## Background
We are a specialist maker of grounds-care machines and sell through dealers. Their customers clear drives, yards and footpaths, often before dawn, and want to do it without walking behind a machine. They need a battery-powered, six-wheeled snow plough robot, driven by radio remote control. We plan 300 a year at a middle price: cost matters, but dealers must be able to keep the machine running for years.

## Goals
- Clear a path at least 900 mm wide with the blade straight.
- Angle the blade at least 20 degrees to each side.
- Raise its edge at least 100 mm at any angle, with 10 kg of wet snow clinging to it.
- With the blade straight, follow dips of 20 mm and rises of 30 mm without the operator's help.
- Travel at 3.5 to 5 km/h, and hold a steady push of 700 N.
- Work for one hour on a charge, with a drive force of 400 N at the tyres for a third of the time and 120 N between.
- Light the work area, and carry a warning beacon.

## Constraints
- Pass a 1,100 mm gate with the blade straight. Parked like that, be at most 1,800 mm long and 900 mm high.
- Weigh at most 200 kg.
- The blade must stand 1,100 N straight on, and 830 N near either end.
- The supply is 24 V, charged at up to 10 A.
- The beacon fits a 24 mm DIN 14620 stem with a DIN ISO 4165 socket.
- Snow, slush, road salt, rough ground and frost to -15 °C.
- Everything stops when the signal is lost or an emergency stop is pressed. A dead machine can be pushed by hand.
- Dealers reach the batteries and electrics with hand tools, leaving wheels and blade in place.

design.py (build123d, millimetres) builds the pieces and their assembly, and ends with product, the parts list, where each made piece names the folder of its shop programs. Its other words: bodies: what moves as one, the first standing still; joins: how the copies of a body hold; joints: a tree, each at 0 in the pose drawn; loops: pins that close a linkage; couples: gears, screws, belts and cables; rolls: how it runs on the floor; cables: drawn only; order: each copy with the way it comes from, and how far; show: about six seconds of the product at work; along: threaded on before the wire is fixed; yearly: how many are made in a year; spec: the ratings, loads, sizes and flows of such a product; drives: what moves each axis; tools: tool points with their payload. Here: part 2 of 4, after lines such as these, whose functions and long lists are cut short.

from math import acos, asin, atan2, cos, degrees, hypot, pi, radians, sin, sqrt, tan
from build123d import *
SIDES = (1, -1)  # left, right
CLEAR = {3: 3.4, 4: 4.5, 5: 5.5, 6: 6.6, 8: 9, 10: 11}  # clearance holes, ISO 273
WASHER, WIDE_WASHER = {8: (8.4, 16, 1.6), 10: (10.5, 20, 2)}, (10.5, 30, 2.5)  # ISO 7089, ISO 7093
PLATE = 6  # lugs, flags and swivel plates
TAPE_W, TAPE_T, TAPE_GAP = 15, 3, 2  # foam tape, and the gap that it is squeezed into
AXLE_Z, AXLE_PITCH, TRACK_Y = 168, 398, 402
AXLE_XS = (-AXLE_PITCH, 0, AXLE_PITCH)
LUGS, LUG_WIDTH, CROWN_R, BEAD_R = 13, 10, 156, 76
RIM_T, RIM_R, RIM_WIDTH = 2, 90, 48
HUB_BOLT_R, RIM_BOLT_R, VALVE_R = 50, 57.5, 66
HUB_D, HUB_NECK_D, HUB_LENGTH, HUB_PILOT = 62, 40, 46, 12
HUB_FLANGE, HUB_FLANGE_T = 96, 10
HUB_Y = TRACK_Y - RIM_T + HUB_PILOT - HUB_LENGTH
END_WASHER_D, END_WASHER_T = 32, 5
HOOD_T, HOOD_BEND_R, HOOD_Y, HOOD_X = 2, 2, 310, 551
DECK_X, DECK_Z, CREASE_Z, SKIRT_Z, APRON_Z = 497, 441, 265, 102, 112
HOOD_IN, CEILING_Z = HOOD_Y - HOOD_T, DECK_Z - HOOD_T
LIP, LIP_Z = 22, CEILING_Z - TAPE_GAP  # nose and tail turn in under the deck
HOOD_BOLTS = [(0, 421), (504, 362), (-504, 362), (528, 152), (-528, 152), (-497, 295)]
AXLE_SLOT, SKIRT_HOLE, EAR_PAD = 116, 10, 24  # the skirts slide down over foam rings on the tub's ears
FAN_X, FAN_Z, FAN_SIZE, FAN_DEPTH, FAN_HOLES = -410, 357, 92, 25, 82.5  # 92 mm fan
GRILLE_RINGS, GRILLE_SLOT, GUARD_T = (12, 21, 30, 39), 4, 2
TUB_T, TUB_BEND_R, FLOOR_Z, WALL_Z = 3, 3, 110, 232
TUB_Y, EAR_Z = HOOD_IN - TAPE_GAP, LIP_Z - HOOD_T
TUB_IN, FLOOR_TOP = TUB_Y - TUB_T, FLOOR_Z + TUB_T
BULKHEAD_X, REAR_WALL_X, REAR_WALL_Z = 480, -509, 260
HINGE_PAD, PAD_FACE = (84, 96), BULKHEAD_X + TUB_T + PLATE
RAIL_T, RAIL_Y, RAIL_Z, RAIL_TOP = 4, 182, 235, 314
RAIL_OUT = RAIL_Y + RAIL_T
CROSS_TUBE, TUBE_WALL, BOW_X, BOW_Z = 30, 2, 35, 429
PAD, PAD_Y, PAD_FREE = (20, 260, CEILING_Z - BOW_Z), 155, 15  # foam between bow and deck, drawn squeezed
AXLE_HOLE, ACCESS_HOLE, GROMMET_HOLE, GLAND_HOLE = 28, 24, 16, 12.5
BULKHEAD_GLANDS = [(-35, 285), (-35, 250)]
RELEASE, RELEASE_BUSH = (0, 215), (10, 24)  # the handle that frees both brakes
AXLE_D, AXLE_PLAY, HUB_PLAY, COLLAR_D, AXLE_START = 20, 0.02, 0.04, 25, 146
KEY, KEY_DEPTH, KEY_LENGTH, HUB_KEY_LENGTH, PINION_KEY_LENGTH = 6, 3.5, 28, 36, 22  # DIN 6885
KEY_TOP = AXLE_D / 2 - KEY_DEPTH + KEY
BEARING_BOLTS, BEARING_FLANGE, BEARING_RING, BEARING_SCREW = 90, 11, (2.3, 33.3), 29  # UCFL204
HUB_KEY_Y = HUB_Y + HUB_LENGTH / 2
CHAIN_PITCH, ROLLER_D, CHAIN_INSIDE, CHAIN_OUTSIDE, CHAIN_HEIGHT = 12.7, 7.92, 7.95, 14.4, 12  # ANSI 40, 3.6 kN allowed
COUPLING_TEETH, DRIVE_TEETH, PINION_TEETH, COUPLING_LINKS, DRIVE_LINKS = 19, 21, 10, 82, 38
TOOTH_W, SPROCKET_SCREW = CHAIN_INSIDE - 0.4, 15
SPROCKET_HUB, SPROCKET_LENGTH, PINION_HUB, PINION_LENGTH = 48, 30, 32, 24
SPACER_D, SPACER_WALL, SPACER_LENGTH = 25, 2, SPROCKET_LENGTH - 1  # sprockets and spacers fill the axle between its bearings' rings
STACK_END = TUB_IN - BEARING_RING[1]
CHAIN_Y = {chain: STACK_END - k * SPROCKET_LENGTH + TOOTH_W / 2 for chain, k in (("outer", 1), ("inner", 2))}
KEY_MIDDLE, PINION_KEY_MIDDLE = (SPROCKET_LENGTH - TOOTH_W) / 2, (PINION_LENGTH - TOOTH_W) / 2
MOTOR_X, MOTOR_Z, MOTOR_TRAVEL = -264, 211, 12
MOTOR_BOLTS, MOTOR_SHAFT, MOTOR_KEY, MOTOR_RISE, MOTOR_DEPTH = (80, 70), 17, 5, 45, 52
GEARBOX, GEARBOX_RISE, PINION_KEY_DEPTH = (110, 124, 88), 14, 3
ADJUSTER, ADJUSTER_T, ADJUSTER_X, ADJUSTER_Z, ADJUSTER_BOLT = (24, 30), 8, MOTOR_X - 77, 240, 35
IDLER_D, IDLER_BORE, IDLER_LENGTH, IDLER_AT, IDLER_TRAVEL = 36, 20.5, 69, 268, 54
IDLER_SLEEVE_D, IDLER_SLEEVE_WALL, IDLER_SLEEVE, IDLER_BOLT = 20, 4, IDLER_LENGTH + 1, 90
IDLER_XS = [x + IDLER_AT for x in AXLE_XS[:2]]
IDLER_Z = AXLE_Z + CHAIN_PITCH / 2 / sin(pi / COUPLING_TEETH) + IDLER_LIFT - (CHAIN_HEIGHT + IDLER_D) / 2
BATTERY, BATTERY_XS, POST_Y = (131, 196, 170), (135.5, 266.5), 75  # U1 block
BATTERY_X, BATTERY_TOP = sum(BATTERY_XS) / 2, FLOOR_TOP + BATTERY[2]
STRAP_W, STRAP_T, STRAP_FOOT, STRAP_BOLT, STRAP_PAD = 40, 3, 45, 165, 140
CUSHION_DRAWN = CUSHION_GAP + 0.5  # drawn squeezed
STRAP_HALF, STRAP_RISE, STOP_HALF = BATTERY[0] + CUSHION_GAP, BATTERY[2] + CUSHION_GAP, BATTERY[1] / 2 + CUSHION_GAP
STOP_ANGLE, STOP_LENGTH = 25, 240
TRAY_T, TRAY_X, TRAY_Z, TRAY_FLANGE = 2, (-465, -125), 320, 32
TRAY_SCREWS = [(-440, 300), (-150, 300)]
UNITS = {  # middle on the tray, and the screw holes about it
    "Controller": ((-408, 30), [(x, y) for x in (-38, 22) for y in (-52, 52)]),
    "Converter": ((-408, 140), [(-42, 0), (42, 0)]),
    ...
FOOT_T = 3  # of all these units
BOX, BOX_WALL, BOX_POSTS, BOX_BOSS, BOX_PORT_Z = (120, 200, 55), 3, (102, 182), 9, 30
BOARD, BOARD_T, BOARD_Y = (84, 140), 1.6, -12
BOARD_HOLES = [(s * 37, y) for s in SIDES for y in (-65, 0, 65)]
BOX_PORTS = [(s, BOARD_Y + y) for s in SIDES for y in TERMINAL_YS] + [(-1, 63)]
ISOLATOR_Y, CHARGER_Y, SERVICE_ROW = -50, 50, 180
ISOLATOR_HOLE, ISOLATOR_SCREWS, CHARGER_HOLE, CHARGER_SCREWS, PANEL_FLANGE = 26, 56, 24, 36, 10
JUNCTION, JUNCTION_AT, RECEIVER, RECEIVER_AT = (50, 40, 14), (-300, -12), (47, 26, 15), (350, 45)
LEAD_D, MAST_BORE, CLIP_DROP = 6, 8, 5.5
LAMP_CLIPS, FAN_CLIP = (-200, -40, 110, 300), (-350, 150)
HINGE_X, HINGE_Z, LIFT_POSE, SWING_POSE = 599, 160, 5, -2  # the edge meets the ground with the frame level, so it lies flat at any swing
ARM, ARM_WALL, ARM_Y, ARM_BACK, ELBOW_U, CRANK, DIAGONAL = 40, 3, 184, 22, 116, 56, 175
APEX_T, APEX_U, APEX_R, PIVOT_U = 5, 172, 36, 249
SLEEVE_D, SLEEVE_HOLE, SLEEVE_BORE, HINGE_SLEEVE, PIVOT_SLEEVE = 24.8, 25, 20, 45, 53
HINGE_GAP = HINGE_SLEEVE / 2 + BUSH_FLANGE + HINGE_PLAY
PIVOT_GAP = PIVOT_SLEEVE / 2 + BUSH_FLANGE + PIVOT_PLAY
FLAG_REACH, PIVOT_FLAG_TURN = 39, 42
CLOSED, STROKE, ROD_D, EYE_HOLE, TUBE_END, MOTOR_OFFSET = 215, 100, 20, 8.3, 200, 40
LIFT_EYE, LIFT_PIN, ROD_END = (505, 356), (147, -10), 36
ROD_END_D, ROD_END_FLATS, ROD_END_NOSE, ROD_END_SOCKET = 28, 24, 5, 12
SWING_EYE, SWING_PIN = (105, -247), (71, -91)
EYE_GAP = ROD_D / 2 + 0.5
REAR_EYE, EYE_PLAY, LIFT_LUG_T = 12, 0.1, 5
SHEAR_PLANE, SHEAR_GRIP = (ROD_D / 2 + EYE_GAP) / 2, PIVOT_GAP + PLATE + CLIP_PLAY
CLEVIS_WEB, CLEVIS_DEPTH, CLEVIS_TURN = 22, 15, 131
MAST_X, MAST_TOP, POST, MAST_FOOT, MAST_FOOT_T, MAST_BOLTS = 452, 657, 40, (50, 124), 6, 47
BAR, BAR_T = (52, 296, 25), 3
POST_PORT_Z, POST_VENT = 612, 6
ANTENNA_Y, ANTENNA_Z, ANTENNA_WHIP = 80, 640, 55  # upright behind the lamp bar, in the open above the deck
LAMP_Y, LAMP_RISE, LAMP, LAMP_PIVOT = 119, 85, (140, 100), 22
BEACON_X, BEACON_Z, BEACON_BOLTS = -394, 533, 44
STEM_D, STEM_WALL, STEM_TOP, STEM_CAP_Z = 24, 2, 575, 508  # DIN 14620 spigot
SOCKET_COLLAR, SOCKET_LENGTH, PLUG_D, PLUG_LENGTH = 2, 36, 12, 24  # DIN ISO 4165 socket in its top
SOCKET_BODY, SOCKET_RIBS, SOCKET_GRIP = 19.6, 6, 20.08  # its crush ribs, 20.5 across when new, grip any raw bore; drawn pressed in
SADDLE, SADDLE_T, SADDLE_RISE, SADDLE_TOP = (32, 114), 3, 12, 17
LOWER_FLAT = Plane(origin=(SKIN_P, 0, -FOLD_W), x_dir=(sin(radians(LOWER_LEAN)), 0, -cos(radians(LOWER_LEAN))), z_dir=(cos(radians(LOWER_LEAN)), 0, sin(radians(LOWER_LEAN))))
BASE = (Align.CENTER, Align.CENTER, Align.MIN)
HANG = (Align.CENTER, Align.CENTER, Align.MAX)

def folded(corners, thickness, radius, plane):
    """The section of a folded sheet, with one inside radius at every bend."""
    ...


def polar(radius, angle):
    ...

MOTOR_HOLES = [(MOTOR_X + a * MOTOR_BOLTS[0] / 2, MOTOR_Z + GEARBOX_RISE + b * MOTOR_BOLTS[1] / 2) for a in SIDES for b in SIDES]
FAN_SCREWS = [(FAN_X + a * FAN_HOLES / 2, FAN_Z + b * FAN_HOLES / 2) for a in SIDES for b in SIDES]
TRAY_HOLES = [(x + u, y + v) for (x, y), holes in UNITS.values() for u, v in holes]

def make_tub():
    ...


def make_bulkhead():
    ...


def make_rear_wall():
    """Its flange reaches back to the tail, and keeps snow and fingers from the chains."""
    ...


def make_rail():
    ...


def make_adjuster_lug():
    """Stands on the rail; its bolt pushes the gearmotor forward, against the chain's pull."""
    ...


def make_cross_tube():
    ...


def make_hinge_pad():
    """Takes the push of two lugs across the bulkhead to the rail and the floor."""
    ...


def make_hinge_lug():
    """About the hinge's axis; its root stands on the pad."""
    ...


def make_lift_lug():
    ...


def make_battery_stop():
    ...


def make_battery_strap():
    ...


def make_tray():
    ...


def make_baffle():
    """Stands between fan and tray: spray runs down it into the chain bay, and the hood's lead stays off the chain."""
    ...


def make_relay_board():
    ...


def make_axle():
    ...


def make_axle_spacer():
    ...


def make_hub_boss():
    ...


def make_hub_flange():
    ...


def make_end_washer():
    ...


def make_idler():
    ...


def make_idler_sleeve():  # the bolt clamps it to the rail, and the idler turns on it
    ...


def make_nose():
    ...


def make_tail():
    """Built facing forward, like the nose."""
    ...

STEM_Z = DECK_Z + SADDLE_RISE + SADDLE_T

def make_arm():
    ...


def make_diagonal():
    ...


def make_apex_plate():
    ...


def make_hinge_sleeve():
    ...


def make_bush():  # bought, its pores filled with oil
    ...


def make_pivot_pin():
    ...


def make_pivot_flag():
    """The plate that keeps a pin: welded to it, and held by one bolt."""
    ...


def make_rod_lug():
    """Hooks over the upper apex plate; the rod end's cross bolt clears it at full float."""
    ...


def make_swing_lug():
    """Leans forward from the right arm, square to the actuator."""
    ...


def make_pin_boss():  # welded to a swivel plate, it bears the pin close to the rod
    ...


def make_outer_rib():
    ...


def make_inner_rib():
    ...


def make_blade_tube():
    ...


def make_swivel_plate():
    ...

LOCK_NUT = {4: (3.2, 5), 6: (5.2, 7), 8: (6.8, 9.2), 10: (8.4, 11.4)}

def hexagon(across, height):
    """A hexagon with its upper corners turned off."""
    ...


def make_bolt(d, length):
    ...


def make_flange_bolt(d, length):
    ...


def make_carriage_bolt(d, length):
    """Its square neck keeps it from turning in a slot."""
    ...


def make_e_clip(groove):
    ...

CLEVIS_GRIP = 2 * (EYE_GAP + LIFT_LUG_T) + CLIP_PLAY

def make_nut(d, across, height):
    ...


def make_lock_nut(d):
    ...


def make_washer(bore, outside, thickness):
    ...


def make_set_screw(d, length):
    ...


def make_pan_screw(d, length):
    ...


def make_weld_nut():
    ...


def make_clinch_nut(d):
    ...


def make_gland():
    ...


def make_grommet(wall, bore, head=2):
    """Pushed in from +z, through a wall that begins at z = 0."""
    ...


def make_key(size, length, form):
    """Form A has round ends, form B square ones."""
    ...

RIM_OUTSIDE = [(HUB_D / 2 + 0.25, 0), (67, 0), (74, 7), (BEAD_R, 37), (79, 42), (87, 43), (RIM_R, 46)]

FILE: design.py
def make_rim_half():
    with BuildPart() as rim:
        with BuildSketch(Plane.XZ) as half:
            Polygon(*RIM_OUTSIDE, (RIM_R - 1.5, RIM_WIDTH), (86, 45), (77.7, 44), (74, 37.6), (72, 8), (66.2, RIM_T), (RIM_OUTSIDE[0][0], RIM_T), align=None)
            fillet([v for v in half.vertices() if 70 < v.X < 78 and v.Y > 37.5], 3)
        revolve(axis=Axis.Z)
        with PolarLocations(HUB_BOLT_R, 4):
            Hole(CLEAR[10] / 2)
        with PolarLocations(RIM_BOLT_R, 4, start_angle=45):
            Hole(CLEAR[8] / 2)
        with Locations((VALVE_R, 0)):
            Cylinder(5.5, 14, mode=Mode.SUBTRACT)
    return rim.part


def tyre_cavity():
    with BuildSketch(Plane.XZ) as cavity:
        with BuildLine():
            Polyline((BEAD_R - 1, 0), (BEAD_R - 1, 29), (90, 37))
            ThreePointArc((90, 37), (117, 49), (139, 32))
            Polyline((139, 32), (CROWN_R - 7, 10), (CROWN_R - 7, 0))
            mirror(about=Plane.XZ)
        make_face()
    return cavity.sketch


def make_tyre():
    bead = [(BEAD_R - 0.5, 0), (BEAD_R - 0.5, 29), *RIM_OUTSIDE[3:], (92, 50)]
    with BuildPart() as lug:
        for radius, front, back in ((AXLE_Z + 2, 0, 0), (120, 9, 24)):  # the flanks spread into a buttress at the shoulder
            with BuildSketch(Plane.YZ.offset(radius)):
                trailing = [(26 - back, -8), (-2 - back, 26), (-30 - back, 64)]
                leading = [(26 + LUG_WIDTH + front, -8), (LUG_WIDTH - 2 + front, 26), (LUG_WIDTH - 30 + front, 64)]
                Polygon(*leading, *trailing[::-1], align=None)
        loft(ruled=True)
        with BuildSketch(Plane.XZ):
            Polygon((AXLE_Z - 4, -5), (CROWN_R - 14, -7), (120, 45), (128, 55), (151, 56), (161, 44), (AXLE_Z - 1, 14), align=None)
        extrude(amount=60, both=True, mode=Mode.INTERSECT)
    with BuildPart() as tyre:
        with BuildSketch(Plane.XZ):
            with BuildLine():
                Polyline(*bead)
                ThreePointArc(bead[-1], (110, 58), (127, 56.5))
                Line((127, 56.5), (129, 54.5))
                TangentArc((CROWN_R, 5), (129, 54.5), tangent=(0, 1))
                mirror(about=Plane.XZ)
                Line((CROWN_R, 5), (CROWN_R, -5))
            make_face()
        revolve(axis=Axis.Z)
        with PolarLocations(0, LUGS):
            add([lug.part, mirror(lug.part, Plane.XY, mode=Mode.PRIVATE).rotate(Axis.Z, 180 / LUGS)])
        revolve(tyre_cavity(), axis=Axis.Z, mode=Mode.SUBTRACT)
    return tyre.part


def make_inner_tube():
    with BuildPart() as tube:
        revolve(tyre_cavity(), axis=Axis.Z)
        revolve(offset(tyre_cavity(), -1.5, kind=Kind.INTERSECTION, mode=Mode.PRIVATE), axis=Axis.Z, mode=Mode.SUBTRACT)
        with Locations((VALVE_R, 0, 0)):
            Box(BEAD_R - VALVE_R, 5, 5, align=(Align.MIN, Align.CENTER, Align.CENTER))
            Cylinder(3.5, 6)
            Cylinder(3.2, 14, align=BASE)
        with Locations((VALVE_R, 0, 14)):  # valve cap
            Cylinder(4.5, 12, align=BASE)
    return tube.part


# ---------------------------------------------------------------- bought drive train


def make_bearing_housing():
    lean = 90 - degrees(asin((30 - 11.5) / (BEARING_BOLTS / 2)))
    with BuildPart() as housing:
        with BuildSketch():
            for s in SIDES:
                ear = Vector(0, s * BEARING_BOLTS / 2)
                with Locations(ear):
                    Circle(11.5)
                Polygon(polar(30, s * 90 - lean), ear + polar(11.5, s * 90 - lean), ear + polar(11.5, s * 90 + lean), polar(30, s * 90 + lean), align=None)
        extrude(amount=BEARING_FLANGE)
        Cylinder(29.9, 25.5, align=BASE)
        Hole(29.6 / 2)
        with GridLocations(0, BEARING_BOLTS, 1, 2):
            Hole(12 / 2)
    return housing.part


def make_bearing_ring():
    with BuildPart() as ring:
        with Locations((0, 0, BEARING_RING[0])):
            Cylinder(29.5 / 2, BEARING_RING[1] - BEARING_RING[0], align=BASE)
        Hole(AXLE_D / 2)
        with Locations(Plane.YZ * Pos(0, BEARING_SCREW)):
            Cylinder(3, 20, align=BASE, mode=Mode.SUBTRACT)
    return ring.part


def make_axle_seal():
    """Stretched over the collar; its lip is bent back from a width of 7.5 to 6."""
    with BuildPart() as seal:
        with BuildSketch(Plane.XZ):
            Polygon((COLLAR_D / 2 - 0.6, 1.3), (13.5, 1.3), (16, 0), (16.5, 0.6), (14.2, 2), (16.5, 2), (15.5, 6), (COLLAR_D / 2 - 0.6, 6), align=None)
        revolve(axis=Axis.Z)
    return seal.part


def pitch_radius(teeth):
    return CHAIN_PITCH / 2 / sin(pi / teeth)


def make_sprocket(teeth, bore, key, hub, length):
    """The teeth lie about z = 0, the hub toward +z, the keyway and its set screw toward +x."""
    radius, end = pitch_radius(teeth), length - TOOTH_W / 2
    seat, tip, step = ROLLER_D / 2 + 0.1, radius + CHAIN_PITCH * 0.25, 360 / teeth
    with BuildPart() as sprocket:
        with BuildSketch():
            Circle(tip)
            with PolarLocations(radius, teeth, start_angle=step / 2):
                Circle(seat, mode=Mode.SUBTRACT)
                Polygon((-seat * 0.35, -seat * 0.93), (CHAIN_PITCH * 0.3, -seat * 1.55), (CHAIN_PITCH * 0.3, seat * 1.55), (-seat * 0.35, seat * 0.93), align=None, mode=Mode.SUBTRACT)
        extrude(amount=TOOTH_W / 2, both=True)
        Cylinder(min(hub / 2, radius - CHAIN_HEIGHT / 2 - 0.5), end, align=BASE)  # a small one is necked for the chain's plates
        with Locations((0, 0, end)):
            Cylinder(hub / 2, end - CHAIN_OUTSIDE / 2 - 1, align=HANG)
        Hole(bore / 2)
        Box(bore / 2 + key * 0.47, key, 2 * length, align=(Align.MIN, Align.CENTER, Align.CENTER), mode=Mode.SUBTRACT)
        with Locations(Plane.YZ * Pos(0, SPROCKET_SCREW)):
            Cylinder(key / 2, hub, align=BASE, mode=Mode.SUBTRACT)
    return sprocket.part


def make_chain(teeth, other_teeth, span, idler=None):
    """Round a sprocket at the origin and another at x = span, and over an idler that lifts its upper strand."""
    sprockets = [(Vector(), pitch_radius(teeth)), (Vector(span, 0), pitch_radius(other_teeth))]
    wheels = sprockets + ([(Vector(idler), (IDLER_D + CHAIN_HEIGHT) / 2)] if idler else [])
    strands = list(zip(wheels, wheels[1:] + wheels[:1]))
    leaves = [degrees(atan2((q - p).Y, (q - p).X) - acos((a - b) / (q - p).length)) for (p, a), (q, b) in strands]

    def loop(more):
        with BuildSketch() as inside:
            with BuildLine():
                for k, ((p, a), (q, b)) in enumerate(strands):
                    CenterArc(p, a + more, leaves[k - 1], (leaves[k] - leaves[k - 1]) % 360)
                    Line(p + polar(a + more, leaves[k]), q + polar(b + more, leaves[k]))
            make_face()
        return inside.sketch

    plates = loop(CHAIN_HEIGHT / 2) - loop(-CHAIN_HEIGHT / 2)
    path = loop(0).wire()
    links = round(path.length / CHAIN_PITCH)
    rollers = [path @ (k / links) for k in range(links)]
    with BuildPart() as links:
        for s in SIDES:
            extrude(Pos(0, 0, s * CHAIN_INSIDE / 2) * plates, amount=(CHAIN_OUTSIDE - CHAIN_INSIDE) / 2, dir=(0, 0, s))
        with Locations(*[p for p in rollers if all((p - centre).length > radius + CHAIN_PITCH * 0.6 for centre, radius in sprockets)]):
            Cylinder(ROLLER_D / 2, CHAIN_INSIDE)
    return links.part


MOTOR_LEADS = (215, MOTOR_RISE + 30)
SHEATH_STOP, LEVER_X, LEVER_REACH = 195, 235, 55  # of the brake's release wire


def make_left_gearmotor():
    """About its output shaft; the face that bears on the rail is y = 0."""
    barrel = Plane(origin=(0, -MOTOR_DEPTH, MOTOR_RISE), x_dir=(0, 1, 0), z_dir=(1, 0, 0))
    with BuildPart() as motor:
        with BuildSketch(Plane.XZ):
            with Locations((0, GEARBOX_RISE)):
                RectangleRounded(*GEARBOX[:2], 16)
        extrude(amount=GEARBOX[2])
        with Locations(barrel.offset(50)):
            Cylinder(44, 14, align=BASE)
        with Locations(barrel.offset(64)):
            Cylinder(48, 126, align=BASE)
        with Locations(barrel.offset(190)):  # brake
            Cylinder(38, 45, align=BASE)
        with Locations(*[barrel.offset(x) * Pos(-LEVER_REACH / 2, 0) for x in (SHEATH_STOP, LEVER_X)]):  # the sheath's stop and the release lever
            Box(LEVER_REACH + 12, 12, 5, align=BASE)
        with Locations((MOTOR_LEADS[0], -MOTOR_DEPTH, MOTOR_LEADS[1])):  # terminals
            Box(30, 44, 16, align=BASE)
        with Locations(Plane.XZ):
            Cylinder(MOTOR_SHAFT / 2 + 0.03, 60, align=BASE, mode=Mode.SUBTRACT)
            with Locations((0, GEARBOX_RISE)), GridLocations(*MOTOR_BOLTS, 2, 2):
                Cylinder(8 / 2, 18, align=BASE, mode=Mode.SUBTRACT)
    return motor.part


def make_right_gearmotor():
    return mirror(make_left_gearmotor(), Plane.XZ)


def make_motor_shaft():
    end = CHAIN_Y["inner"] + PINION_LENGTH - TOOTH_W / 2
    with BuildPart() as shaft:
        with Locations((0, 0, RAIL_Y - 60)):
            Cylinder(MOTOR_SHAFT / 2 - 0.01, end - RAIL_Y + 60, align=BASE)
        with BuildSketch(Plane.YZ.offset(MOTOR_SHAFT / 2 - PINION_KEY_DEPTH)):
            with Locations((0, end)):
                SlotCenterToCenter(2 * PINION_LENGTH, MOTOR_KEY, rotation=90)
        extrude(amount=MOTOR_KEY, mode=Mode.SUBTRACT)
    return shaft.part


# ---------------------------------------------------------------- bought actuators: z along the rod, y along the pins, the motor toward +x

ROD_TAIL, NUT_LENGTH = 165, 15


def make_actuator_case():
    with BuildPart() as case:
        with Locations((0, 0, -ROD_D / 2)):  # rear eye
            Cylinder(ROD_D / 2, 26, align=BASE)
        for z, height, shrink in ((15, 9, 0), (24, 1, 1), (25, 15, 0)):  # gear cover, gasket, gearbox
            with BuildSketch(Plane.XY.offset(z)):
                with Locations((MOTOR_OFFSET / 2 + 1.5, 0)):
                    RectangleRounded(MOTOR_OFFSET + 39 - shrink, 42 - shrink, 13)
            extrude(amount=height)
        with Locations((MOTOR_OFFSET, 0, 40)):
            Cylinder(20, 98, align=BASE)
        fillet(case.edges().sort_by(Axis.Z)[-1], 3)
        with BuildSketch(Plane.XY.offset(40)):  # extruded tube, with the duct of the end switches
            RectangleRounded(30, 32, 9)
            with Locations((14, 0)):
                Rectangle(8, 18)
            with Locations((0, 16), (0, -16)):
                Rectangle(5, 2, mode=Mode.SUBTRACT)
        extrude(amount=TUBE_END - 40)
        for z, height in ((40, 18), (TUBE_END - 10, 10)):  # socket and wiper cap
            with BuildSketch(Plane.XY.offset(z)):
                with Locations((1, 0)):
                    RectangleRounded(35, 35, 10)
            extrude(amount=height)
        with Locations((0, 0, CLOSED - ROD_TAIL)):
            Cylinder(ROD_D / 2 + 0.05, TUBE_END, align=BASE, mode=Mode.SUBTRACT)
            Cylinder(12.1, STROKE + NUT_LENGTH, align=BASE, mode=Mode.SUBTRACT)
        with Locations(Plane.XZ):
            Hole(REAR_EYE / 2)
    return case.part


def make_actuator_rod():
    with BuildPart() as rod:
        with Locations((0, 0, -ROD_TAIL)):
            Cylinder(ROD_D / 2, ROD_TAIL + ROD_D / 2, align=BASE)
            chamfer(rod.edges().sort_by(Axis.Z)[-1], 1)
            Cylinder(12, NUT_LENGTH, align=BASE)
        with Locations(Plane.XZ):
            Hole(EYE_HOLE / 2)
    return rod.part


# ---------------------------------------------------------------- bought lamps, beacon and fans


def lamp_outline(inset):
    """Seen from the front: a rectangle with its corners cut and rounded."""
    with BuildSketch() as outline:
        Rectangle(LAMP[0] - 2 * inset, LAMP[1] - 2 * inset)
        chamfer(outline.vertices(), 24 - inset * 0.6)
        fillet(outline.vertices(), 26 - inset)
    return outline.sketch


LAMP_FACE = Plane(origin=(0, 0, LAMP_RISE), x_dir=(0, 1, 0), z_dir=(1, 0, 0))
LAMP_FRONT, LAMP_BACK, LAMP_LUG = 16, -26, 24
LENS_SCREWS, LENS_SCREW_D = [*[(s * 54, 0) for s in SIDES], *[(0, s * 38) for s in SIDES]], 5


def make_lamp_housing():
    with BuildPart() as housing:
        extrude(LAMP_FACE.offset(-6) * lamp_outline(0), amount=LAMP_FRONT + 6)
        with BuildSketch(LAMP_FACE.offset(-6)):
            RectangleRounded(LAMP[0] - 44, LAMP[1] - 36, 14)
        extrude(amount=-12)
        for k in range(-6, 7):  # cooling fins
            y = k * 10.5
            half, depth = LAMP[1] / 2 - 2 - max(abs(y) - 40, 0), LAMP_BACK + abs(k) ** 2 / 4
            with BuildSketch(Plane.XZ.offset(-y)):
                Polygon((-6, LAMP_RISE - half), (-6, LAMP_RISE + half), (depth, LAMP_RISE + half - 14), (depth, LAMP_RISE - half + 14), align=None)
            extrude(amount=1.5, both=True)
        with BuildSketch(Plane.XZ):  # lug
            with Locations((0, LAMP_PIVOT + 6)):
                SlotCenterToCenter(12, 18, rotation=90)
        extrude(amount=LAMP_LUG / 2, both=True)
        with BuildSketch(Plane.XY.offset(LAMP_RISE)):  # a wedge on each cheek of the bezel
            for s in SIDES:
                Polygon(*[(x, s * (LAMP[0] / 2 + y)) for x, y in ((-6, -3), (LAMP_FRONT - 2, -3), (LAMP_FRONT - 2, 0.5), (-6, 4))][::s], align=None)
        extrude(amount=7, both=True)
        extrude(LAMP_FACE.offset(LAMP_FRONT) * lamp_outline(8), amount=-10, mode=Mode.SUBTRACT)
        with Locations(LAMP_FACE.offset(LAMP_FRONT - 10)), Locations(*LENS_SCREWS):  # the heads of the lens's screws
            Cylinder(LENS_SCREW_D / 2, 7.5, align=BASE)
        with Locations(Plane.XZ * Pos(0, LAMP_PIVOT)):
            Hole(CLEAR[6] / 2)
    return housing.part


def make_lamp_lens():
    with BuildPart() as lens:
        extrude(LAMP_FACE.offset(LAMP_FRONT - 10) * lamp_outline(8), amount=7)
        with Locations(LAMP_FACE.offset(LAMP_FRONT - 3)):  # a cup for each LED
            cups = [((k - (n - 1) / 2) * 18.5, (row - 2) * 15.5) for row, n in enumerate((5, 6, 5, 6, 5)) for k in range(n)]
            with Locations(*cups):
                Cone(2, 8.5, 2, align=HANG, mode=Mode.SUBTRACT)
            with Locations(*LENS_SCREWS):
                Hole(LENS_SCREW_D / 2 + 0.1)
    return lens.part


BRACKET_T = 2.5


def make_lamp_bracket():
    half = LAMP_LUG / 2 + BRACKET_T
    with BuildPart() as bracket:
        extrude(folded([(-half, LAMP_PIVOT + 10), (-half, 0), (half, 0), (half, LAMP_PIVOT + 10)], BRACKET_T, 1, Plane.YZ), amount=14, both=True)
        Hole(CLEAR[8] / 2)
        with Locations(Plane.XZ * Pos(0, LAMP_PIVOT)):
            Hole(CLEAR[6] / 2)
    return bracket.part


LENS_Z, WING_Z = 118, 11


def make_beacon_base():
    with BuildPart() as base:
        with BuildSketch(Plane.XZ):
            with BuildLine():
                bellows = [(r, z + dz) for z in (42, 52, 62) for r, dz in ((16, 0), (20, 4), (20, 6))]
                Polyline((0, 0), (17, 0), (17, 24), (19, 27), (19, 39), *bellows, (17, 72), (24, 84), (44, 88))
                ThreePointArc((44, 88), (56, 98), (61, LENS_Z))
                Polyline((61, LENS_Z), (0, LENS_Z), (0, 0))
            make_face()
        revolve(axis=Axis.Z)
        with Locations(Plane.YZ * Pos(0, WING_Z)):
            Cylinder(8, 23, align=BASE)  # boss of the wing screw
            Cylinder(3, 30, align=BASE, mode=Mode.SUBTRACT)
        Cylinder(STEM_D / 2 + 0.1, STEM_TOP - BEACON_Z, align=BASE, mode=Mode.SUBTRACT)
        with Locations((0, 0, STEM_TOP - BEACON_Z)):  # its plug
            Cylinder(PLUG_D / 2, 2 * PLUG_LENGTH)
    return base.part


def make_stem_socket():  # centre contact and earth sleeve, with the lead's two terminals below
    with BuildPart() as socket:
        Cylinder(SOCKET_GRIP / 2, PLUG_LENGTH, align=HANG)
        chamfer(socket.edges().sort_by(Axis.Z)[0], 1)
        with BuildSketch():
            with PolarLocations(0, SOCKET_RIBS // 2, angular_range=180):
                Rectangle(STEM_D, 1.5)
        extrude(amount=-PLUG_LENGTH, mode=Mode.INTERSECT)
        Cylinder(SOCKET_BODY / 2, SOCKET_LENGTH, align=HANG)
        Cylinder(STEM_D / 2, SOCKET_COLLAR, align=HANG)
        Cylinder(PLUG_D / 2 + 0.05, PLUG_LENGTH, align=HANG, mode=Mode.SUBTRACT)
    return socket.part


def make_beacon_lens():
    with BuildPart() as lens:
        with BuildSketch(Plane.XZ):
            with BuildLine():
                ribs = [(r - 1.5 * k, 20 + 8 * k + dz) for k in range(3) for r, dz in ((61, 0), (61.5, 4))]
                Polyline((0, 125), (0, 128), (10, 128))
                ThreePointArc((10, 128), (41, 112), (55, 76))
                Polyline((55, 76), (57, 46), *ribs[::-1], (64, 16), (64, 0), (56, 0), (52.5, 76))
                ThreePointArc((52.5, 76), (39, 110), (10, 125))
                Line((10, 125), (0, 125))
            make_face()
        revolve(axis=Axis.Z)
    return lens.part


def make_beacon_leds():
    with BuildPart() as tower:
        with BuildSketch():
            RegularPolygon(17, 6, major_radius=False)
        extrude(amount=100)
        with PolarLocations(17, 6, start_angle=30):
            with Locations(*[(0, 0, 20 + 12 * k) for k in range(7)]):
                Box(2, 10, 6)
    return tower.part


def make_stem_cap():
    """Closes the stem when the beacon is off, and hangs on it by a ring."""
    with BuildPart() as cap:
        Cylinder(STEM_D / 2 + 3, 9, align=BASE)
        with BuildSketch(Plane.XZ):
            Polygon((-13, 1), (-13, 8), (-24, 27), (-27, 26), align=None)
        extrude(amount=6, both=True)
        with Locations(Pos(-35, 0, 29) * Rot(0, 25, 0)):
            Cone(STEM_D / 2 + 2, STEM_D / 2 + 3, 12, align=BASE)
            with Locations((0, 0, 3)):
                Cylinder(STEM_D / 2, 12, align=BASE, mode=Mode.SUBTRACT)
        Cylinder(STEM_D / 2 - 0.2, 9, align=BASE, mode=Mode.SUBTRACT)
    return cap.part


def make_wing_screw():
    with BuildPart() as screw:
        Cylinder(3, 16, align=HANG)
        Cone(6, 4.5, 8, align=BASE)
        with BuildSketch(Plane.XZ):
            with GridLocations(18, 0, 2, 1):
                with Locations((0, 9)):
                    Circle(6)
            with Locations((0, 5)):
                Rectangle(18, 6)
        extrude(amount=1.2, both=True)
    return screw.part


def make_fan():
    with BuildPart() as fan:
        with BuildSketch():
            RectangleRounded(FAN_SIZE, FAN_SIZE, 5)
            Circle(44, mode=Mode.SUBTRACT)
            with GridLocations(FAN_HOLES, FAN_HOLES, 2, 2):
                Circle(CLEAR[4] / 2, mode=Mode.SUBTRACT)
        extrude(amount=FAN_DEPTH)
        with Locations((0, 0, FAN_DEPTH)):
            Cylinder(17, 21, align=HANG)
            Box(FAN_SIZE - 2, 5, 2, align=HANG)
            Box(5, FAN_SIZE - 2, 2, align=HANG)
        with Locations((0, 0, 13)):
            with PolarLocations(28, 7):
                Box(26, 20, 1.5, rotation=(40, 0, 0))
    return fan.part


def make_fan_guard():
    with BuildPart() as guard:
        with BuildSketch():
            for radius in (44, 36, 28, 20, 12):
                Circle(radius + 1)
                Circle(radius - 1, mode=Mode.SUBTRACT)
            with PolarLocations(0, 2, start_angle=45, angular_range=180):
                Rectangle(hypot(FAN_HOLES, FAN_HOLES), 3)
            with GridLocations(FAN_HOLES, FAN_HOLES, 2, 2):
                Circle(4.5)
                Circle(CLEAR[4] / 2, mode=Mode.SUBTRACT)
        extrude(amount=GUARD_T)
    return guard.part


def make_stop_button():
    with BuildPart() as button:
        with BuildSketch(Plane.XZ) as half:
            Polygon((0, -16), (11, -16), (11, 0), (15, 0), (15, 12), (12, 12), (12, 20), (20, 22), (20, 32), (0, 34), align=None)
            fillet(half.vertices().group_by(Axis.X)[-1].sort_by(Axis.Y)[-1], 4)
        revolve(axis=Axis.Z)
    return button.part


def make_stop_contact():
    with BuildPart() as block:
        Cylinder(15, 14, align=HANG)
        with Locations((0, 0, -14)):
            Box(24, 18, 22, align=HANG)
        Cylinder(11, 14.5, align=HANG, mode=Mode.SUBTRACT)
    return block.part


# ---------------------------------------------------------------- bought electrics


def make_battery():
    with BuildPart() as battery:
        with BuildSketch():
            RectangleRounded(*BATTERY[:2], 6)
        extrude(amount=BATTERY[2])
        chamfer(battery.edges().group_by(Axis.Z)[-1], 3)
        with Locations(*[(-40, s * POST_Y, BATTERY[2]) for s in SIDES]):
            Cylinder(8, 12, align=BASE)
    return battery.part


FUSE_WAYS = (20, 0, -20)  # charger, relay board, stop circuit
STUDS = {  # on each unit: the place of each terminal, and the height of their tops
    "Controller": ([(38, y) for y in (-45, -27, -9, 9, 27, 45)], 30),
    "Contactor": ([(-12, 0), (12, 0)], 62),
    "Main fuse": ([(-22, 0), (22, 0)], 30),
    "Fuse block": ([(x, y) for x in FUSE_WAYS for y in (-12, 12)], 32),
    "Left breaker": ([(-13, 0), (13, 0)], 36),
}
STUDS["Right breaker"] = STUDS["Left breaker"]


def unit(name, foot, body):
    """A unit with a flat foot, a block on it and its terminal studs."""
    with BuildPart() as part:
        with BuildSketch():
            RectangleRounded(*foot, 4)
            with Locations(*UNITS[name][1]):
                Circle(CLEAR[4] / 2, mode=Mode.SUBTRACT)
        extrude(amount=FOOT_T)
        with BuildSketch():
            RectangleRounded(*body[:2], 3)
        extrude(amount=body[2])
        if name in STUDS:
            with Locations(*STUDS[name][0]):
                Cylinder(4, STUDS[name][1], align=BASE)
    return part.part


def make_controller():
    with BuildPart() as controller:
        add(unit("Controller", (90, 115), (88, 92, 20)))
        with Locations((-10, 0, 20)):
            with GridLocations(0, 8, 1, 11):
                Box(62, 2.5, 24, align=BASE)
    return controller.part


def make_converter():
    with BuildPart() as converter:
        add(unit("Converter", (96, 60), (70, 60, 22)))
        with Locations((0, 0, 22)):
            with GridLocations(0, 8, 1, 7):
                Box(64, 2.5, 8, align=BASE)
    return converter.part


def make_contactor():
    return unit("Contactor", (44, 78), (44, 48, 50))


def make_main_fuse():
    return unit("Main fuse", (88, 26), (62, 26, 18))


def make_fuse_block():
    with BuildPart() as block:
        add(unit("Fuse block", (86, 36), (60, 36, 26)))
        with Locations(*[(x, 0, 26) for x in FUSE_WAYS]):
            Box(4, 11, 8, align=BASE)
    return block.part


def make_breaker():
    return unit("Left breaker", (76, 30), (48, 30, 24))


def make_hood_socket():
    with BuildPart() as socket:
        add(unit("Hood socket", (68, 26), (42, 26, 26)))
        with Locations((0, 0, 26)):
            Box(36, 20, 14, align=HANG, mode=Mode.SUBTRACT)
    return socket.part


def make_hood_plug():
    with BuildPart() as plug:
        Box(36, 20, 14, align=HANG)
        Box(42, 26, 18, align=BASE)
    return plug.part


def make_junction():
    with BuildPart() as block:
        Box(*JUNCTION, align=HANG)
        fillet(block.edges().filter_by(Axis.Z), 4)
    return block.part


def make_cable_clip():
    with BuildPart() as clip:
        Box(20, 20, 1.5, align=HANG)
        Box(8, 16, 2 * CLIP_DROP, align=HANG)
        with BuildSketch(Plane.YZ):
            with Locations((0, -CLIP_DROP)):
                SlotOverall(2 * LEAD_D, LEAD_D + 1)
        extrude(amount=4, both=True, mode=Mode.SUBTRACT)
    return clip.part


def make_control_box():
    with BuildPart() as box:
        with BuildSketch():
            RectangleRounded(*BOX[:2], 8)
        extrude(amount=BOX[2])
        with BuildSketch():
            with Locations(*UNITS["Control box"][1]):
                RectangleRounded(18, 16, 4)
                Circle(CLEAR[4] / 2, mode=Mode.SUBTRACT)
        extrude(amount=FOOT_T)
        with BuildSketch(Plane.XY.offset(BOX_WALL)):
            RectangleRounded(BOX[0] - 2 * BOX_WALL, BOX[1] - 2 * BOX_WALL, 5)
            with GridLocations(*BOX_POSTS, 2, 2):
                Circle(7, mode=Mode.SUBTRACT)
        extrude(amount=BOX[2], mode=Mode.SUBTRACT)
        with Locations((0, 0, BOX[2])):
            with GridLocations(*BOX_POSTS, 2, 2):
                Hole(4 / 2, 14)
        with Locations((0, BOARD_Y, BOX_BOSS)):
            with Locations(*BOARD_HOLES):
                Cylinder(3.5, BOX_BOSS, align=HANG)
                Hole(3 / 2, 7)
        with Locations(*[Plane.YZ.offset(s * BOX[0] / 2) * Pos(y, BOX_PORT_Z) for s, y in BOX_PORTS]):
            Cylinder(GROMMET_HOLE / 2, 3 * BOX_WALL, mode=Mode.SUBTRACT)
    return box.part


def make_box_lid():
    with BuildPart() as lid:
        with BuildSketch():
            RectangleRounded(*BOX[:2], 8)
            with GridLocations(*BOX_POSTS, 2, 2):
                Circle(CLEAR[4] / 2, mode=Mode.SUBTRACT)
        extrude(amount=BOX_WALL)
    return lid.part


def make_receiver():
    with BuildPart() as receiver:
        Box(*RECEIVER, align=HANG)
        fillet(receiver.edges().filter_by(Axis.Z), 3)
    return receiver.part


ANTENNA_STUD = 12


def make_antenna():
    """An elbow on its stud, and the whip along +x."""
    with BuildPart() as antenna:
        Cylinder(5, 18, align=BASE)
        fillet(antenna.edges().sort_by(Axis.Z)[-1], 2)
        with Locations(Plane.YZ * Pos(0, 11)):
            Cylinder(4, ANTENNA_WHIP, align=BASE)
        fillet(antenna.edges().sort_by(Axis.X)[-1], 3)
        add(hexagon(13, 4))
        Cylinder(6 / 2, ANTENNA_STUD, align=HANG)
    return antenna.part


def make_brake_release():
    with BuildPart() as handle:
        add(hexagon(17, 6))
        Cylinder(3, 26, align=BASE)
        with Locations((0, 0, 28)):
            Box(48, 10, 10)
        fillet(handle.edges().filter_by(Axis.Y).group_by(Axis.Z)[-1], 4)
        Cylinder(RELEASE_BUSH[0] / 2, RELEASE_BUSH[1], align=HANG)
    return handle.part


def make_isolator():
    """Its body lies behind the wall, toward -z."""
    with BuildPart() as switch:
        with BuildSketch():
            SlotCenterToCenter(ISOLATOR_SCREWS, 16)
            Circle(22)
            with GridLocations(ISOLATOR_SCREWS, 0, 2, 1):
                Circle(4 / 2, mode=Mode.SUBTRACT)
        extrude(amount=-PANEL_FLANGE)
        Cylinder(21, 34, align=HANG)
        with GridLocations(22, 0, 2, 1):
            Cylinder(4, 48, align=HANG)
        Cylinder(12, 14, align=BASE)
        Box(7, 22, 32, align=BASE)
    return switch.part


def make_charge_socket():
    with BuildPart() as socket:
        with BuildSketch():
            SlotCenterToCenter(CHARGER_SCREWS, 12)
            Circle(16)
            with GridLocations(CHARGER_SCREWS, 0, 2, 1):
                Circle(4 / 2, mode=Mode.SUBTRACT)
        extrude(amount=-PANEL_FLANGE)
        Cylinder(11.5, 28, align=HANG)
        Cylinder(11.5, 10, align=BASE)
    return socket.part


def make_foam(length, width, thickness):
    with BuildPart() as pad:
        Box(length, width, thickness, align=BASE)
    return pad.part


# ---------------------------------------------------------------- places

FLIP = Rot(180, 0, 0)


def seat(origin, out, across):
    return Plane(origin=origin, x_dir=across, z_dir=out).location


def on_side(side, x, y, z):
    """Its z points out of the robot's side, its x up."""
    return seat((x, side * y, z), (0, side, 0), (0, 0, 1))


def upright(y, thickness):
    """A plate drawn in XY stands in XZ, its middle at y."""
    return Pos(0, y + thickness / 2, 0) * Rot(90, 0, 0)


def radial(radius, z):
    return Plane.YZ.offset(radius).location * Pos(0, z)


def spot(place, *point):
    return (place * Pos(*point)).position


def stack(place, *heights):
    return [place * Pos(0, 0, h) for h in heights]


WHEELS = [f"{side} {axle} wheel" for side in ("left", "right") for axle in ("rear", "middle", "front")]
WHEEL_SIDES = [s for s in SIDES for x in AXLE_XS]
AXLES = [on_side(s, x, 0, AXLE_Z) for s in SIDES for x in AXLE_XS]
VALVE_TURNS = (180, 90, 180, 90, 180, 180)
RIMS = [a * Pos(0, 0, TRACK_Y) * Rot(0, 0, turn) for a, turn in zip(AXLES, VALVE_TURNS)]
TYRES = [on_side(1, x, s * TRACK_Y, AXLE_Z) * Rot(0, 0, -6) for s in SIDES for x in AXLE_XS]
BEARINGS = [a * Pos(0, 0, y) * FLIP for a in AXLES for y in (TUB_IN, RAIL_Y)]
RINGS = [b * Rot(0, 0, 45) for b in BEARINGS]
BEARING_EARS = [a * Pos(0, s * BEARING_BOLTS / 2) for a in AXLES for s in SIDES]
SPROCKET_SEATS = [(first + k, chain) for first in (0, 3) for k, chain in ((0, "outer"), (1, "outer"), (1, "inner"), (2, "inner"))]
COUPLING_SPROCKETS = [AXLES[k] * Pos(0, 0, CHAIN_Y[chain]) for k, chain in SPROCKET_SEATS]
DRIVE_SPROCKETS = [AXLES[k] * Pos(0, 0, CHAIN_Y["inner"]) for k in (0, 3)]
SPROCKETS = COUPLING_SPROCKETS + DRIVE_SPROCKETS
SPACER_SEATS = [*[(k, 3) for k in range(6)], (2, 1), (5, 1)]  # axle, and place from its outer bearing
SPACERS = [AXLES[k] * Pos(0, 0, STACK_END - n * SPROCKET_LENGTH + (SPROCKET_LENGTH - SPACER_LENGTH) / 2) for k, n in SPACER_SEATS]
MOTORS = [on_side(s, MOTOR_X, 0, MOTOR_Z) for s in SIDES]
PINIONS = [m * Pos(0, 0, CHAIN_Y["inner"]) for m in MOTORS]
MOTOR_SEATS = [on_side(s, x, RAIL_OUT, z) for s in SIDES for x, z in MOTOR_HOLES]
DRIVE_RUN = Vector(MOTOR_X + AXLE_PITCH, 0, MOTOR_Z - AXLE_Z)
IDLERS = [on_side(s, x, RAIL_OUT, IDLER_Z) for s in SIDES for x in IDLER_XS]
ADJUSTERS = [seat((ADJUSTER_X, s * (RAIL_Y - ADJUSTER[0] / 2), ADJUSTER_Z), (1, 0, 0), (0, -s, 0)) for s in SIDES]
TRAY_SEATS = [on_side(s, x, RAIL_OUT + 2 * TRAY_T, z) for s in SIDES for x, z in TRAY_SCREWS]
HUB_SEATS = [r * Rot(0, 0, 90 * k) * Pos(HUB_BOLT_R, 0, RIM_T) for r in RIMS for k in range(4)]
RIM_SEATS = [r * Rot(0, 0, 45 + 90 * k) * Pos(RIM_BOLT_R, 0, 0) for r in RIMS for k in range(4)]
HOOD_SEATS = [on_side(s, x, HOOD_Y, z) for s in SIDES for x, z in HOOD_BOLTS]
FAN_SEATS = [on_side(s, x, HOOD_Y, z) for s in SIDES for x, z in FAN_SCREWS]
FANS = [on_side(1, FAN_X, HOOD_IN, FAN_Z) * FLIP, on_side(-1, FAN_X, HOOD_IN - FAN_DEPTH, FAN_Z)]  # the left one blows in, the right one out
MAST_SEATS = [Pos(MAST_X, s * MAST_BOLTS, DECK_Z + MAST_FOOT_T) for s in SIDES]
BEACON_SEATS = [Pos(BEACON_X, s * BEACON_BOLTS, DECK_Z + SADDLE_T) for s in SIDES]
CLIPS = [*[Pos(x, 0, CEILING_Z) for x in LAMP_CLIPS], *[Pos(FAN_CLIP[0], s * FAN_CLIP[1], CEILING_Z) * Rot(0, 0, 90 * s) for s in SIDES]]
LAMPS = [Pos(MAST_X, s * LAMP_Y, MAST_TOP) for s in SIDES]
LAMP_PINS = [lamp * seat((0, 0, LAMP_PIVOT), (0, 1, 0), (1, 0, 0)) for lamp in LAMPS]
BEACON = Pos(BEACON_X, 0, BEACON_Z) * Rot(0, 0, -25)
STRAP_PADS = [
    seat((BATTERY_X, 0, FLOOR_TOP + STRAP_RISE), (0, 0, -1), (0, 1, 0)),
    *[seat((BATTERY_X + s * STRAP_HALF, 0, FLOOR_TOP + STRAP_RISE / 2), (-s, 0, 0), (0, 1, 0)) for s in SIDES],
]
ISOLATOR, CHARGER = (seat((REAR_WALL_X, y, SERVICE_ROW), (-1, 0, 0), (0, 1, 0)) for y in (ISOLATOR_Y, CHARGER_Y))
ON_TRAY = {name: Pos(*middle, TRAY_Z) for name, (middle, holes) in UNITS.items()}
CONTROL_BOX = ON_TRAY["Control box"]
RELAY_BOARD = CONTROL_BOX * Pos(0, BOARD_Y, BOX_BOSS)
GLANDS = [seat((BULKHEAD_X + TUB_T, y, z), (1, 0, 0), (0, 1, 0)) for y, z in BULKHEAD_GLANDS]
GROMMETS = [
    *[CONTROL_BOX * seat((s * (BOX[0] / 2 - BOX_WALL), y, BOX_PORT_Z), (s, 0, 0), (0, 1, 0)) for s, y in BOX_PORTS],
    Pos(BEACON_X, 0, STEM_Z) * FLIP,
]
MAST_GROMMETS = [Pos(MAST_X, 0, CEILING_Z), seat((MAST_X - POST / 2 + TUBE_WALL, 0, POST_PORT_Z), (-1, 0, 0), (0, 0, 1))]
ANTENNA_SEAT = seat((MAST_X - BAR[0] / 2, ANTENNA_Y, ANTENNA_Z), (-1, 0, 0), (0, 0, -1))

RELEASE_SEAT = seat((REAR_WALL_X - TUB_T, *RELEASE), (-1, 0, 0), (0, 1, 0))

FRAME = Pos(HINGE_X, 0, HINGE_Z) * Rot(0, -LIFT_POSE, 0)
BLADE = FRAME * Pos(PIVOT_U, 0, 0) * Rot(0, 0, SWING_POSE)
EDGE = BLADE * LOWER_FLAT.location
ARMS = [FRAME * Rot(90 - 90 * s, 0, 0) * Pos(0, ARM_Y, 0) for s in SIDES]
PIVOTS = [*[(arm * Rot(-90, 0, 0), HINGE_SLEEVE) for arm in ARMS], (FRAME * Pos(PIVOT_U, 0, 0), PIVOT_SLEEVE)]
FLAGS = [*[seat((HINGE_X, s * (ARM_Y + HINGE_GAP + PLATE), HINGE_Z), (0, s, 0), (-1, 0, 0)) for s in SIDES], BLADE * Pos(0, 0, PIVOT_GAP + PLATE) * Rot(0, 0, PIVOT_FLAG_TURN)]
FLAG_SEATS = [place * Pos(FLAG_REACH, 0, PLATE) for place in FLAGS]
CLEVIS = FRAME * Pos(*SWING_EYE) * Rot(0, 0, CLEVIS_TURN) * Pos(CLEVIS_DEPTH, 0, 0) * Rot(0, 90, 0)
FORWARD, UP = spot(FRAME, 1, 0, 0) - FRAME.position, spot(FRAME, 0, 0, 1) - FRAME.position

LIFT_FROM, LIFT_TO = Vector(LIFT_EYE[0], 0, LIFT_EYE[1]), spot(FRAME, LIFT_PIN[0], 0, LIFT_PIN[1])
SWING_FROM, SWING_TO = spot(FRAME, *SWING_EYE), spot(BLADE, *SWING_PIN)
LIFT_WAY, SWING_WAY = (LIFT_TO - LIFT_FROM).normalized(), (SWING_TO - SWING_FROM).normalized()
LIFT_CASE, SWING_CASE = seat(LIFT_FROM, LIFT_WAY, LIFT_WAY.cross(Vector(0, 1, 0))), seat(SWING_FROM, SWING_WAY, SWING_WAY.cross(UP))
LIFT_LENGTH, SWING_LENGTH = (LIFT_TO - LIFT_FROM).length - ROD_END, (SWING_TO - SWING_FROM).length
PINS = {  # M8 bolts as pins: the middle, with z toward the head, and half of what they span
    "Swing eye": (FRAME * Pos(*SWING_EYE), EYE_GAP + APEX_T),
    "Rod end": (LIFT_CASE * Pos(0, 0, LIFT_LENGTH) * Rot(-90, 0, 0), ROD_END_FLATS / 2),
    "Lift pin": (LIFT_CASE * Pos(0, 0, LIFT_LENGTH + ROD_END) * Rot(-90, 0, 0), ROD_END_FLATS / 2 + 0.5 + PLATE),
}
HEADS = {name: place * Pos(0, 0, half) for name, (place, half) in PINS.items()}
LIFT_EYE_PIN, SHEAR_PIN = LIFT_CASE * Rot(90, 0, 0) * Pos(0, 0, EYE_GAP + LIFT_LUG_T), BLADE * Pos(*SWING_PIN)
LIFT_EYE_CLIP = LIFT_EYE_PIN * Pos(0, 0, -CLEVIS_GRIP) * Rot(0, 180, 0)
SHEAR_CLIPS = [place * Pos(0, 0, SHEAR_GRIP) for place in (SHEAR_PIN, SHEAR_PIN * FLIP)]


if __name__ == "__main__":
    rail, cross_tube, hinge_lug, lift_lug, battery_stop = make_rail(), make_cross_tube(), make_hinge_lug(), make_lift_lug(), make_battery_stop()
    hinge_pad, adjuster_lug, idler_sleeve = make_hinge_pad(), make_adjuster_lug(), make_idler_sleeve()
    axle, hub_boss, hub_flange, end_washer, idler = make_axle(), make_hub_boss(), make_hub_flange(), make_end_washer(), make_idler()
    arm, diagonal, apex_plate, rod_lug, swing_lug = make_arm(), make_diagonal(), make_apex_plate(), make_rod_lug(), make_swing_lug()
    hinge_sleeve, bush, pivot_pin, pivot_flag = make_hinge_sleeve(), make_bush(), make_pivot_pin(), make_pivot_flag()
    pin_boss, axle_spacer, baffle, shear_clip = make_pin_boss(), make_axle_spacer(), make_baffle(), make_e_clip(6)
    outer_rib, inner_rib, blade_tube, swivel_plate = make_outer_rib(), make_inner_rib(), make_blade_tube(), make_swivel_plate()
    tyre, inner_tube, rim_half = make_tyre(), make_inner_tube(), make_rim_half()
    bearing_housing, bearing_ring, axle_seal, motor_shaft = make_bearing_housing(), make_bearing_ring(), make_axle_seal(), make_motor_shaft()
    coupling_sprocket, drive_sprocket = (make_sprocket(teeth, AXLE_D, KEY, SPROCKET_HUB, SPROCKET_LENGTH) for teeth in (COUPLING_TEETH, DRIVE_TEETH))
    pinion = make_sprocket(PINION_TEETH, MOTOR_SHAFT, MOTOR_KEY, PINION_HUB, PINION_LENGTH)
    coupling_chain = make_chain(COUPLING_TEETH, COUPLING_TEETH, AXLE_PITCH, (IDLER_AT, IDLER_Z - AXLE_Z))
    drive_chain = make_chain(DRIVE_TEETH, PINION_TEETH, DRIVE_RUN.length)
    sprocket_key, hub_key, pinion_key = make_key(KEY, KEY_LENGTH, "B"), make_key(KEY, HUB_KEY_LENGTH, "A"), make_key(MOTOR_KEY, PINION_KEY_LENGTH, "B")
    actuator_case, actuator_rod, battery, breaker, fan = make_actuator_case(), make_actuator_rod(), make_battery(), make_breaker(), make_fan()
    lamp_housing, lamp_lens, lamp_bracket = make_lamp_housing(), make_lamp_lens(), make_lamp_bracket()
    grommet, mast_grommet, gland, fan_guard, cable_clip = make_grommet(BOX_WALL, LEAD_D), make_grommet(HOOD_T, MAST_BORE, MAST_FOOT_T), make_gland(), make_fan_guard(), make_cable_clip()
    deck_pad, lip_seal, ear_pad = make_foam(*PAD), make_foam(TAPE_W, 2 * TUB_IN, TAPE_T), make_washer(SKIRT_HOLE, EAR_PAD, TAPE_T)
    stop_pad, strap_pad = make_foam(TAPE_W, STOP_LENGTH, CUSHION_DRAWN), make_foam(STRAP_W, STRAP_PAD, CUSHION_DRAWN)
    weld_nut, clinch_nut, rail_nut, jam_nut, gland_nut = make_weld_nut(), make_clinch_nut(4), make_clinch_nut(6), make_nut(8, 13, 6.8), make_nut(12, 18, 6)
    flag_bolt, tray_bolt, idler_bolt = make_flange_bolt(6, 12), make_flange_bolt(6, 16), make_carriage_bolt(10, IDLER_BOLT)
    wide_washer, bearing_nut = make_washer(*WIDE_WASHER), make_nut(10, 17, 8)
    bolt = {size: make_bolt(*size) for size in ((6, 16), (6, 40), (8, 16), (8, 20), (8, 25), (8, 35), (8, 45), (8, 50), (10, 16), (10, 25), (10, 30))}
    pan = {size: make_pan_screw(*size) for size in ((3, 8), (4, 8), (4, 12), (4, 35))}
    grub = {size: make_set_screw(*size) for size in ((5, 5), (6, 6), (6, 8))}
    nut, washer = {d: make_lock_nut(d) for d in LOCK_NUT}, {d: make_washer(*sizes) for d, sizes in WASHER.items()}
    m8, m10 = WASHER[8][2], WASHER[10][2]

    assembly = Compound(children=[
        make_tub(),  # Tub-1
        Plane.YZ.offset(BULKHEAD_X).location * make_bulkhead(),  # Bulkhead-1
        make_rear_wall(),  # Rear wall-1
        *[upright(s * (RAIL_Y + RAIL_T / 2), RAIL_T) * rail for s in SIDES],  # Rail
        *[seat((x, -TUB_IN, z), (0, 1, 0), (0, 0, 1)) * cross_tube for x, z in ((BULKHEAD_X - CROSS_TUBE / 2, LIFT_EYE[1]), (BOW_X, BOW_Z - CROSS_TUBE / 2))],  # Cross tube
        *[seat((BULKHEAD_X + TUB_T, s * ARM_Y, FLOOR_TOP + HINGE_PAD[1] / 2), (1, 0, 0), (0, 1, 0)) * hinge_pad for s in SIDES],  # Hinge pad
        *[Pos(HINGE_X, 0, HINGE_Z) * upright(s * (ARM_Y + t * (HINGE_GAP + PLATE / 2)), PLATE) * hinge_lug for s in SIDES for t in SIDES],  # Hinge lug
        *[Pos(LIFT_FROM) * upright(s * (EYE_GAP + LIFT_LUG_T / 2), LIFT_LUG_T) * lift_lug for s in SIDES],  # Lift lug
        *[seat((BATTERY_X - s * STOP_LENGTH / 2, s * STOP_HALF, FLOOR_TOP), (s, 0, 0), (0, s, 0)) * battery_stop for s in SIDES],  # Battery stop
        *[place * Pos(0, 0, TUB_IN - HOOD_Y) * FLIP * weld_nut for place in HOOD_SEATS],  # Weld nut
        *[place * adjuster_lug for place in ADJUSTERS],  # Adjuster lug
        make_nose(),  # Nose-1
        Rot(0, 0, 180) * make_tail(),  # Tail-1
        *[place * Pos(0, 0, -2 * TRAY_T - RAIL_T) * FLIP * rail_nut for place in TRAY_SEATS],  # Rail nut
        *[Pos(BOW_X, s * PAD_Y, BOW_Z) * deck_pad for s in SIDES],  # Deck pad
        *[Pos(s * (DECK_X - LIP / 2), 0, LIP_Z) * lip_seal for s in SIDES],  # Lip seal
        *[place * Pos(0, 0, TUB_Y - HOOD_Y) * ear_pad for place in HOOD_SEATS],  # Ear pad
        *[place * gland for place in GLANDS],  # Gland
        *[place * Pos(0, 0, -TUB_T) * FLIP * gland_nut for place in GLANDS],  # Gland nut

        *[place * bearing_housing for place in BEARINGS],  # Bearing housing
        *[place * bearing_ring for place in RINGS],  # Bearing ring
        *[place * radial((AXLE_D - AXLE_PLAY) / 2 + 6, BEARING_SCREW) * grub[6, 6] for place in RINGS],  # Bearing set screw
        *[ear * Pos(0, 0, TUB_Y) * bolt[10, 30] for ear in BEARING_EARS],  # Outer bearing bolt
        *[ear * Pos(0, 0, TUB_IN - BEARING_FLANGE) * FLIP * nut[10] for ear in BEARING_EARS],  # Outer bearing nut
        *[ear * Pos(0, 0, RAIL_Y - BEARING_FLANGE) * FLIP * bolt[10, 25] for ear in BEARING_EARS],  # Inner bearing bolt
        *[ear * Pos(0, 0, RAIL_OUT) * bearing_nut for ear in BEARING_EARS],  # Inner bearing nut
        *[place * axle for place in AXLES],  # Axle
        *[place * Pos(0, 0, TUB_Y) * axle_seal for place in AXLES],  # Axle seal
        *[place * axle_spacer for place in SPACERS],  # Axle spacer
        *[place * coupling_sprocket for place in COUPLING_SPROCKETS],  # Coupling sprocket
        *[place * drive_sprocket for place in DRIVE_SPROCKETS],  # Drive sprocket
        *[place * Pos(KEY_TOP - KEY, 0, KEY_MIDDLE) * sprocket_key for place in SPROCKETS],  # Sprocket key
        *[place * radial(KEY_TOP + 8, SPROCKET_SCREW) * grub[6, 8] for place in SPROCKETS],  # Sprocket set screw
        *[seat((x, s * CHAIN_Y[chain], AXLE_Z), (0, -1, 0), (1, 0, 0)) * coupling_chain for s in SIDES for x, chain in zip(AXLE_XS, ("outer", "inner"))],  # Coupling chain
        *[seat((AXLE_XS[0], s * CHAIN_Y["inner"], AXLE_Z), (0, 1, 0), DRIVE_RUN) * drive_chain for s in SIDES],  # Drive chain
        *[place * idler_sleeve for place in IDLERS],  # Idler sleeve
        *[place * Pos(0, 0, (IDLER_SLEEVE - IDLER_LENGTH) / 2) * idler for place in IDLERS],  # Idler
        *[place * Pos(0, 0, IDLER_SLEEVE) * wide_washer for place in IDLERS],  # Wide washer
        *[place * Pos(0, 0, -RAIL_T) * FLIP * idler_bolt for place in IDLERS],  # Idler bolt
        *[place * Pos(0, 0, IDLER_SLEEVE + WIDE_WASHER[2]) * nut[10] for place in IDLERS],  # Idler nut
        Pos(MOTOR_X, RAIL_Y, MOTOR_Z) * make_left_gearmotor(),  # Left gearmotor-1
        Pos(MOTOR_X, -RAIL_Y, MOTOR_Z) * make_right_gearmotor(),  # Right gearmotor-1
        MOTORS[0] * motor_shaft,  # Left motor shaft-1
        MOTORS[1] * motor_shaft,  # Right motor shaft-1
        *[place * washer[8] for place in MOTOR_SEATS],  # Motor washer
        *[place * Pos(0, 0, m8) * bolt[8, 20] for place in MOTOR_SEATS],  # Motor bolt
        *[place * Pos(0, 0, MOTOR_X - GEARBOX[0] / 2 - ADJUSTER_BOLT - ADJUSTER_X) * FLIP * bolt[8, ADJUSTER_BOLT] for place in ADJUSTERS],  # Adjuster bolt
        *[place * FLIP * jam_nut for place in ADJUSTERS],  # Jam nut
        *[place * pinion for place in PINIONS],  # Pinion
        *[place * Pos(MOTOR_SHAFT / 2 - PINION_KEY_DEPTH, 0, PINION_KEY_MIDDLE) * pinion_key for place in PINIONS],  # Pinion key
        *[place * radial(MOTOR_SHAFT / 2 - PINION_KEY_DEPTH + MOTOR_KEY + 5, SPROCKET_SCREW) * grub[5, 5] for place in PINIONS],  # Pinion set screw

        *[place * Pos(KEY_TOP - KEY, 0, HUB_KEY_Y) * hub_key for place in AXLES],  # Hub key
        *[place * Pos(0, 0, HUB_Y) * hub_boss for place in AXLES],  # Hub boss
        *[place * Pos(0, 0, TRACK_Y - RIM_T - HUB_FLANGE_T) * hub_flange for place in AXLES],  # Hub flange
        *[place * Pos(0, 0, HUB_Y + HUB_LENGTH) * end_washer for place in AXLES],  # End washer
        *[place * Pos(0, 0, HUB_Y + HUB_LENGTH + END_WASHER_T) * bolt[8, 20] for place in AXLES],  # Axle bolt
        *[place * tyre for place in TYRES],  # Tyre
        *[place * inner_tube for place in RIMS],  # Inner tube
        *[p * rim_half for place in RIMS for p in (place, place * FLIP)],  # Rim half
        *[place * Pos(0, 0, RIM_T) * bolt[8, 16] for place in RIM_SEATS],  # Rim bolt
        *[place * Pos(0, 0, -RIM_T) * FLIP * nut[8] for place in RIM_SEATS],  # Rim nut
        *[place * washer[10] for place in HUB_SEATS],  # Wheel washer
        *[place * Pos(0, 0, m10) * bolt[10, 16] for place in HUB_SEATS],  # Wheel bolt

        *[Pos(x, 0, FLOOR_TOP) * battery for x in BATTERY_XS],  # Battery
        Pos(BATTERY_X, 0, FLOOR_TOP) * make_battery_strap(),  # Battery strap-1
        *[place * strap_pad for place in STRAP_PADS],  # Strap pad
        *[seat((BATTERY_X, s * STOP_HALF, FLOOR_TOP + STOP_ANGLE / 2), (0, -s, 0), (0, 0, 1)) * stop_pad for s in SIDES],  # Stop pad
        *[Pos(BATTERY_X + s * STRAP_BOLT, 0, FLOOR_Z) * FLIP * bolt[8, 20] for s in SIDES],  # Strap bolt
        *[Pos(BATTERY_X + s * STRAP_BOLT, 0, FLOOR_TOP + STRAP_T) * nut[8] for s in SIDES],  # Strap nut
        ISOLATOR * make_isolator(),  # Isolator-1
        CHARGER * make_charge_socket(),  # Charge socket-1
        *[place * Pos(s * screws / 2, 0, TUB_T) * pan[4, 12] for place, screws in ((ISOLATOR, ISOLATOR_SCREWS), (CHARGER, CHARGER_SCREWS)) for s in SIDES],  # Panel screw
        Pos(0, 0, TRAY_Z) * make_tray(),  # Tray-1
        *[upright(s * (RAIL_OUT + 1.5 * TRAY_T), TRAY_T) * baffle for s in SIDES],  # Baffle
        *[place * tray_bolt for place in TRAY_SEATS],  # Tray bolt
        *[Pos(x, y, TRAY_Z - TRAY_T) * FLIP * clinch_nut for x, y in TRAY_HOLES],  # Clinch nut
        *[Pos(x, y, TRAY_Z + FOOT_T) * pan[4, 8] for x, y in TRAY_HOLES],  # Unit screw
        ON_TRAY["Controller"] * make_controller(),  # Motor controller-1
        ON_TRAY["Converter"] * make_converter(),  # Converter-1
        ON_TRAY["Contactor"] * make_contactor(),  # Contactor-1
        ON_TRAY["Main fuse"] * make_main_fuse(),  # Main fuse-1
        ON_TRAY["Fuse block"] * make_fuse_block(),  # Fuse block-1
        *[ON_TRAY[name] * breaker for name in ("Left breaker", "Right breaker")],  # Breaker
        ON_TRAY["Hood socket"] * make_hood_socket(),  # Hood socket-1
        ON_TRAY["Hood socket"] * Pos(0, 0, 26) * make_hood_plug(),  # Hood plug-1
        CONTROL_BOX * make_control_box(),  # Control box-1
        CONTROL_BOX * Pos(0, 0, BOX[2]) * make_box_lid(),  # Box lid-1
        *[CONTROL_BOX * Pos(0, 0, BOX[2] + BOX_WALL) * place * pan[4, 12] for place in GridLocations(*BOX_POSTS, 2, 2)],  # Lid screw
        RELAY_BOARD * make_relay_board(),  # Relay board-1
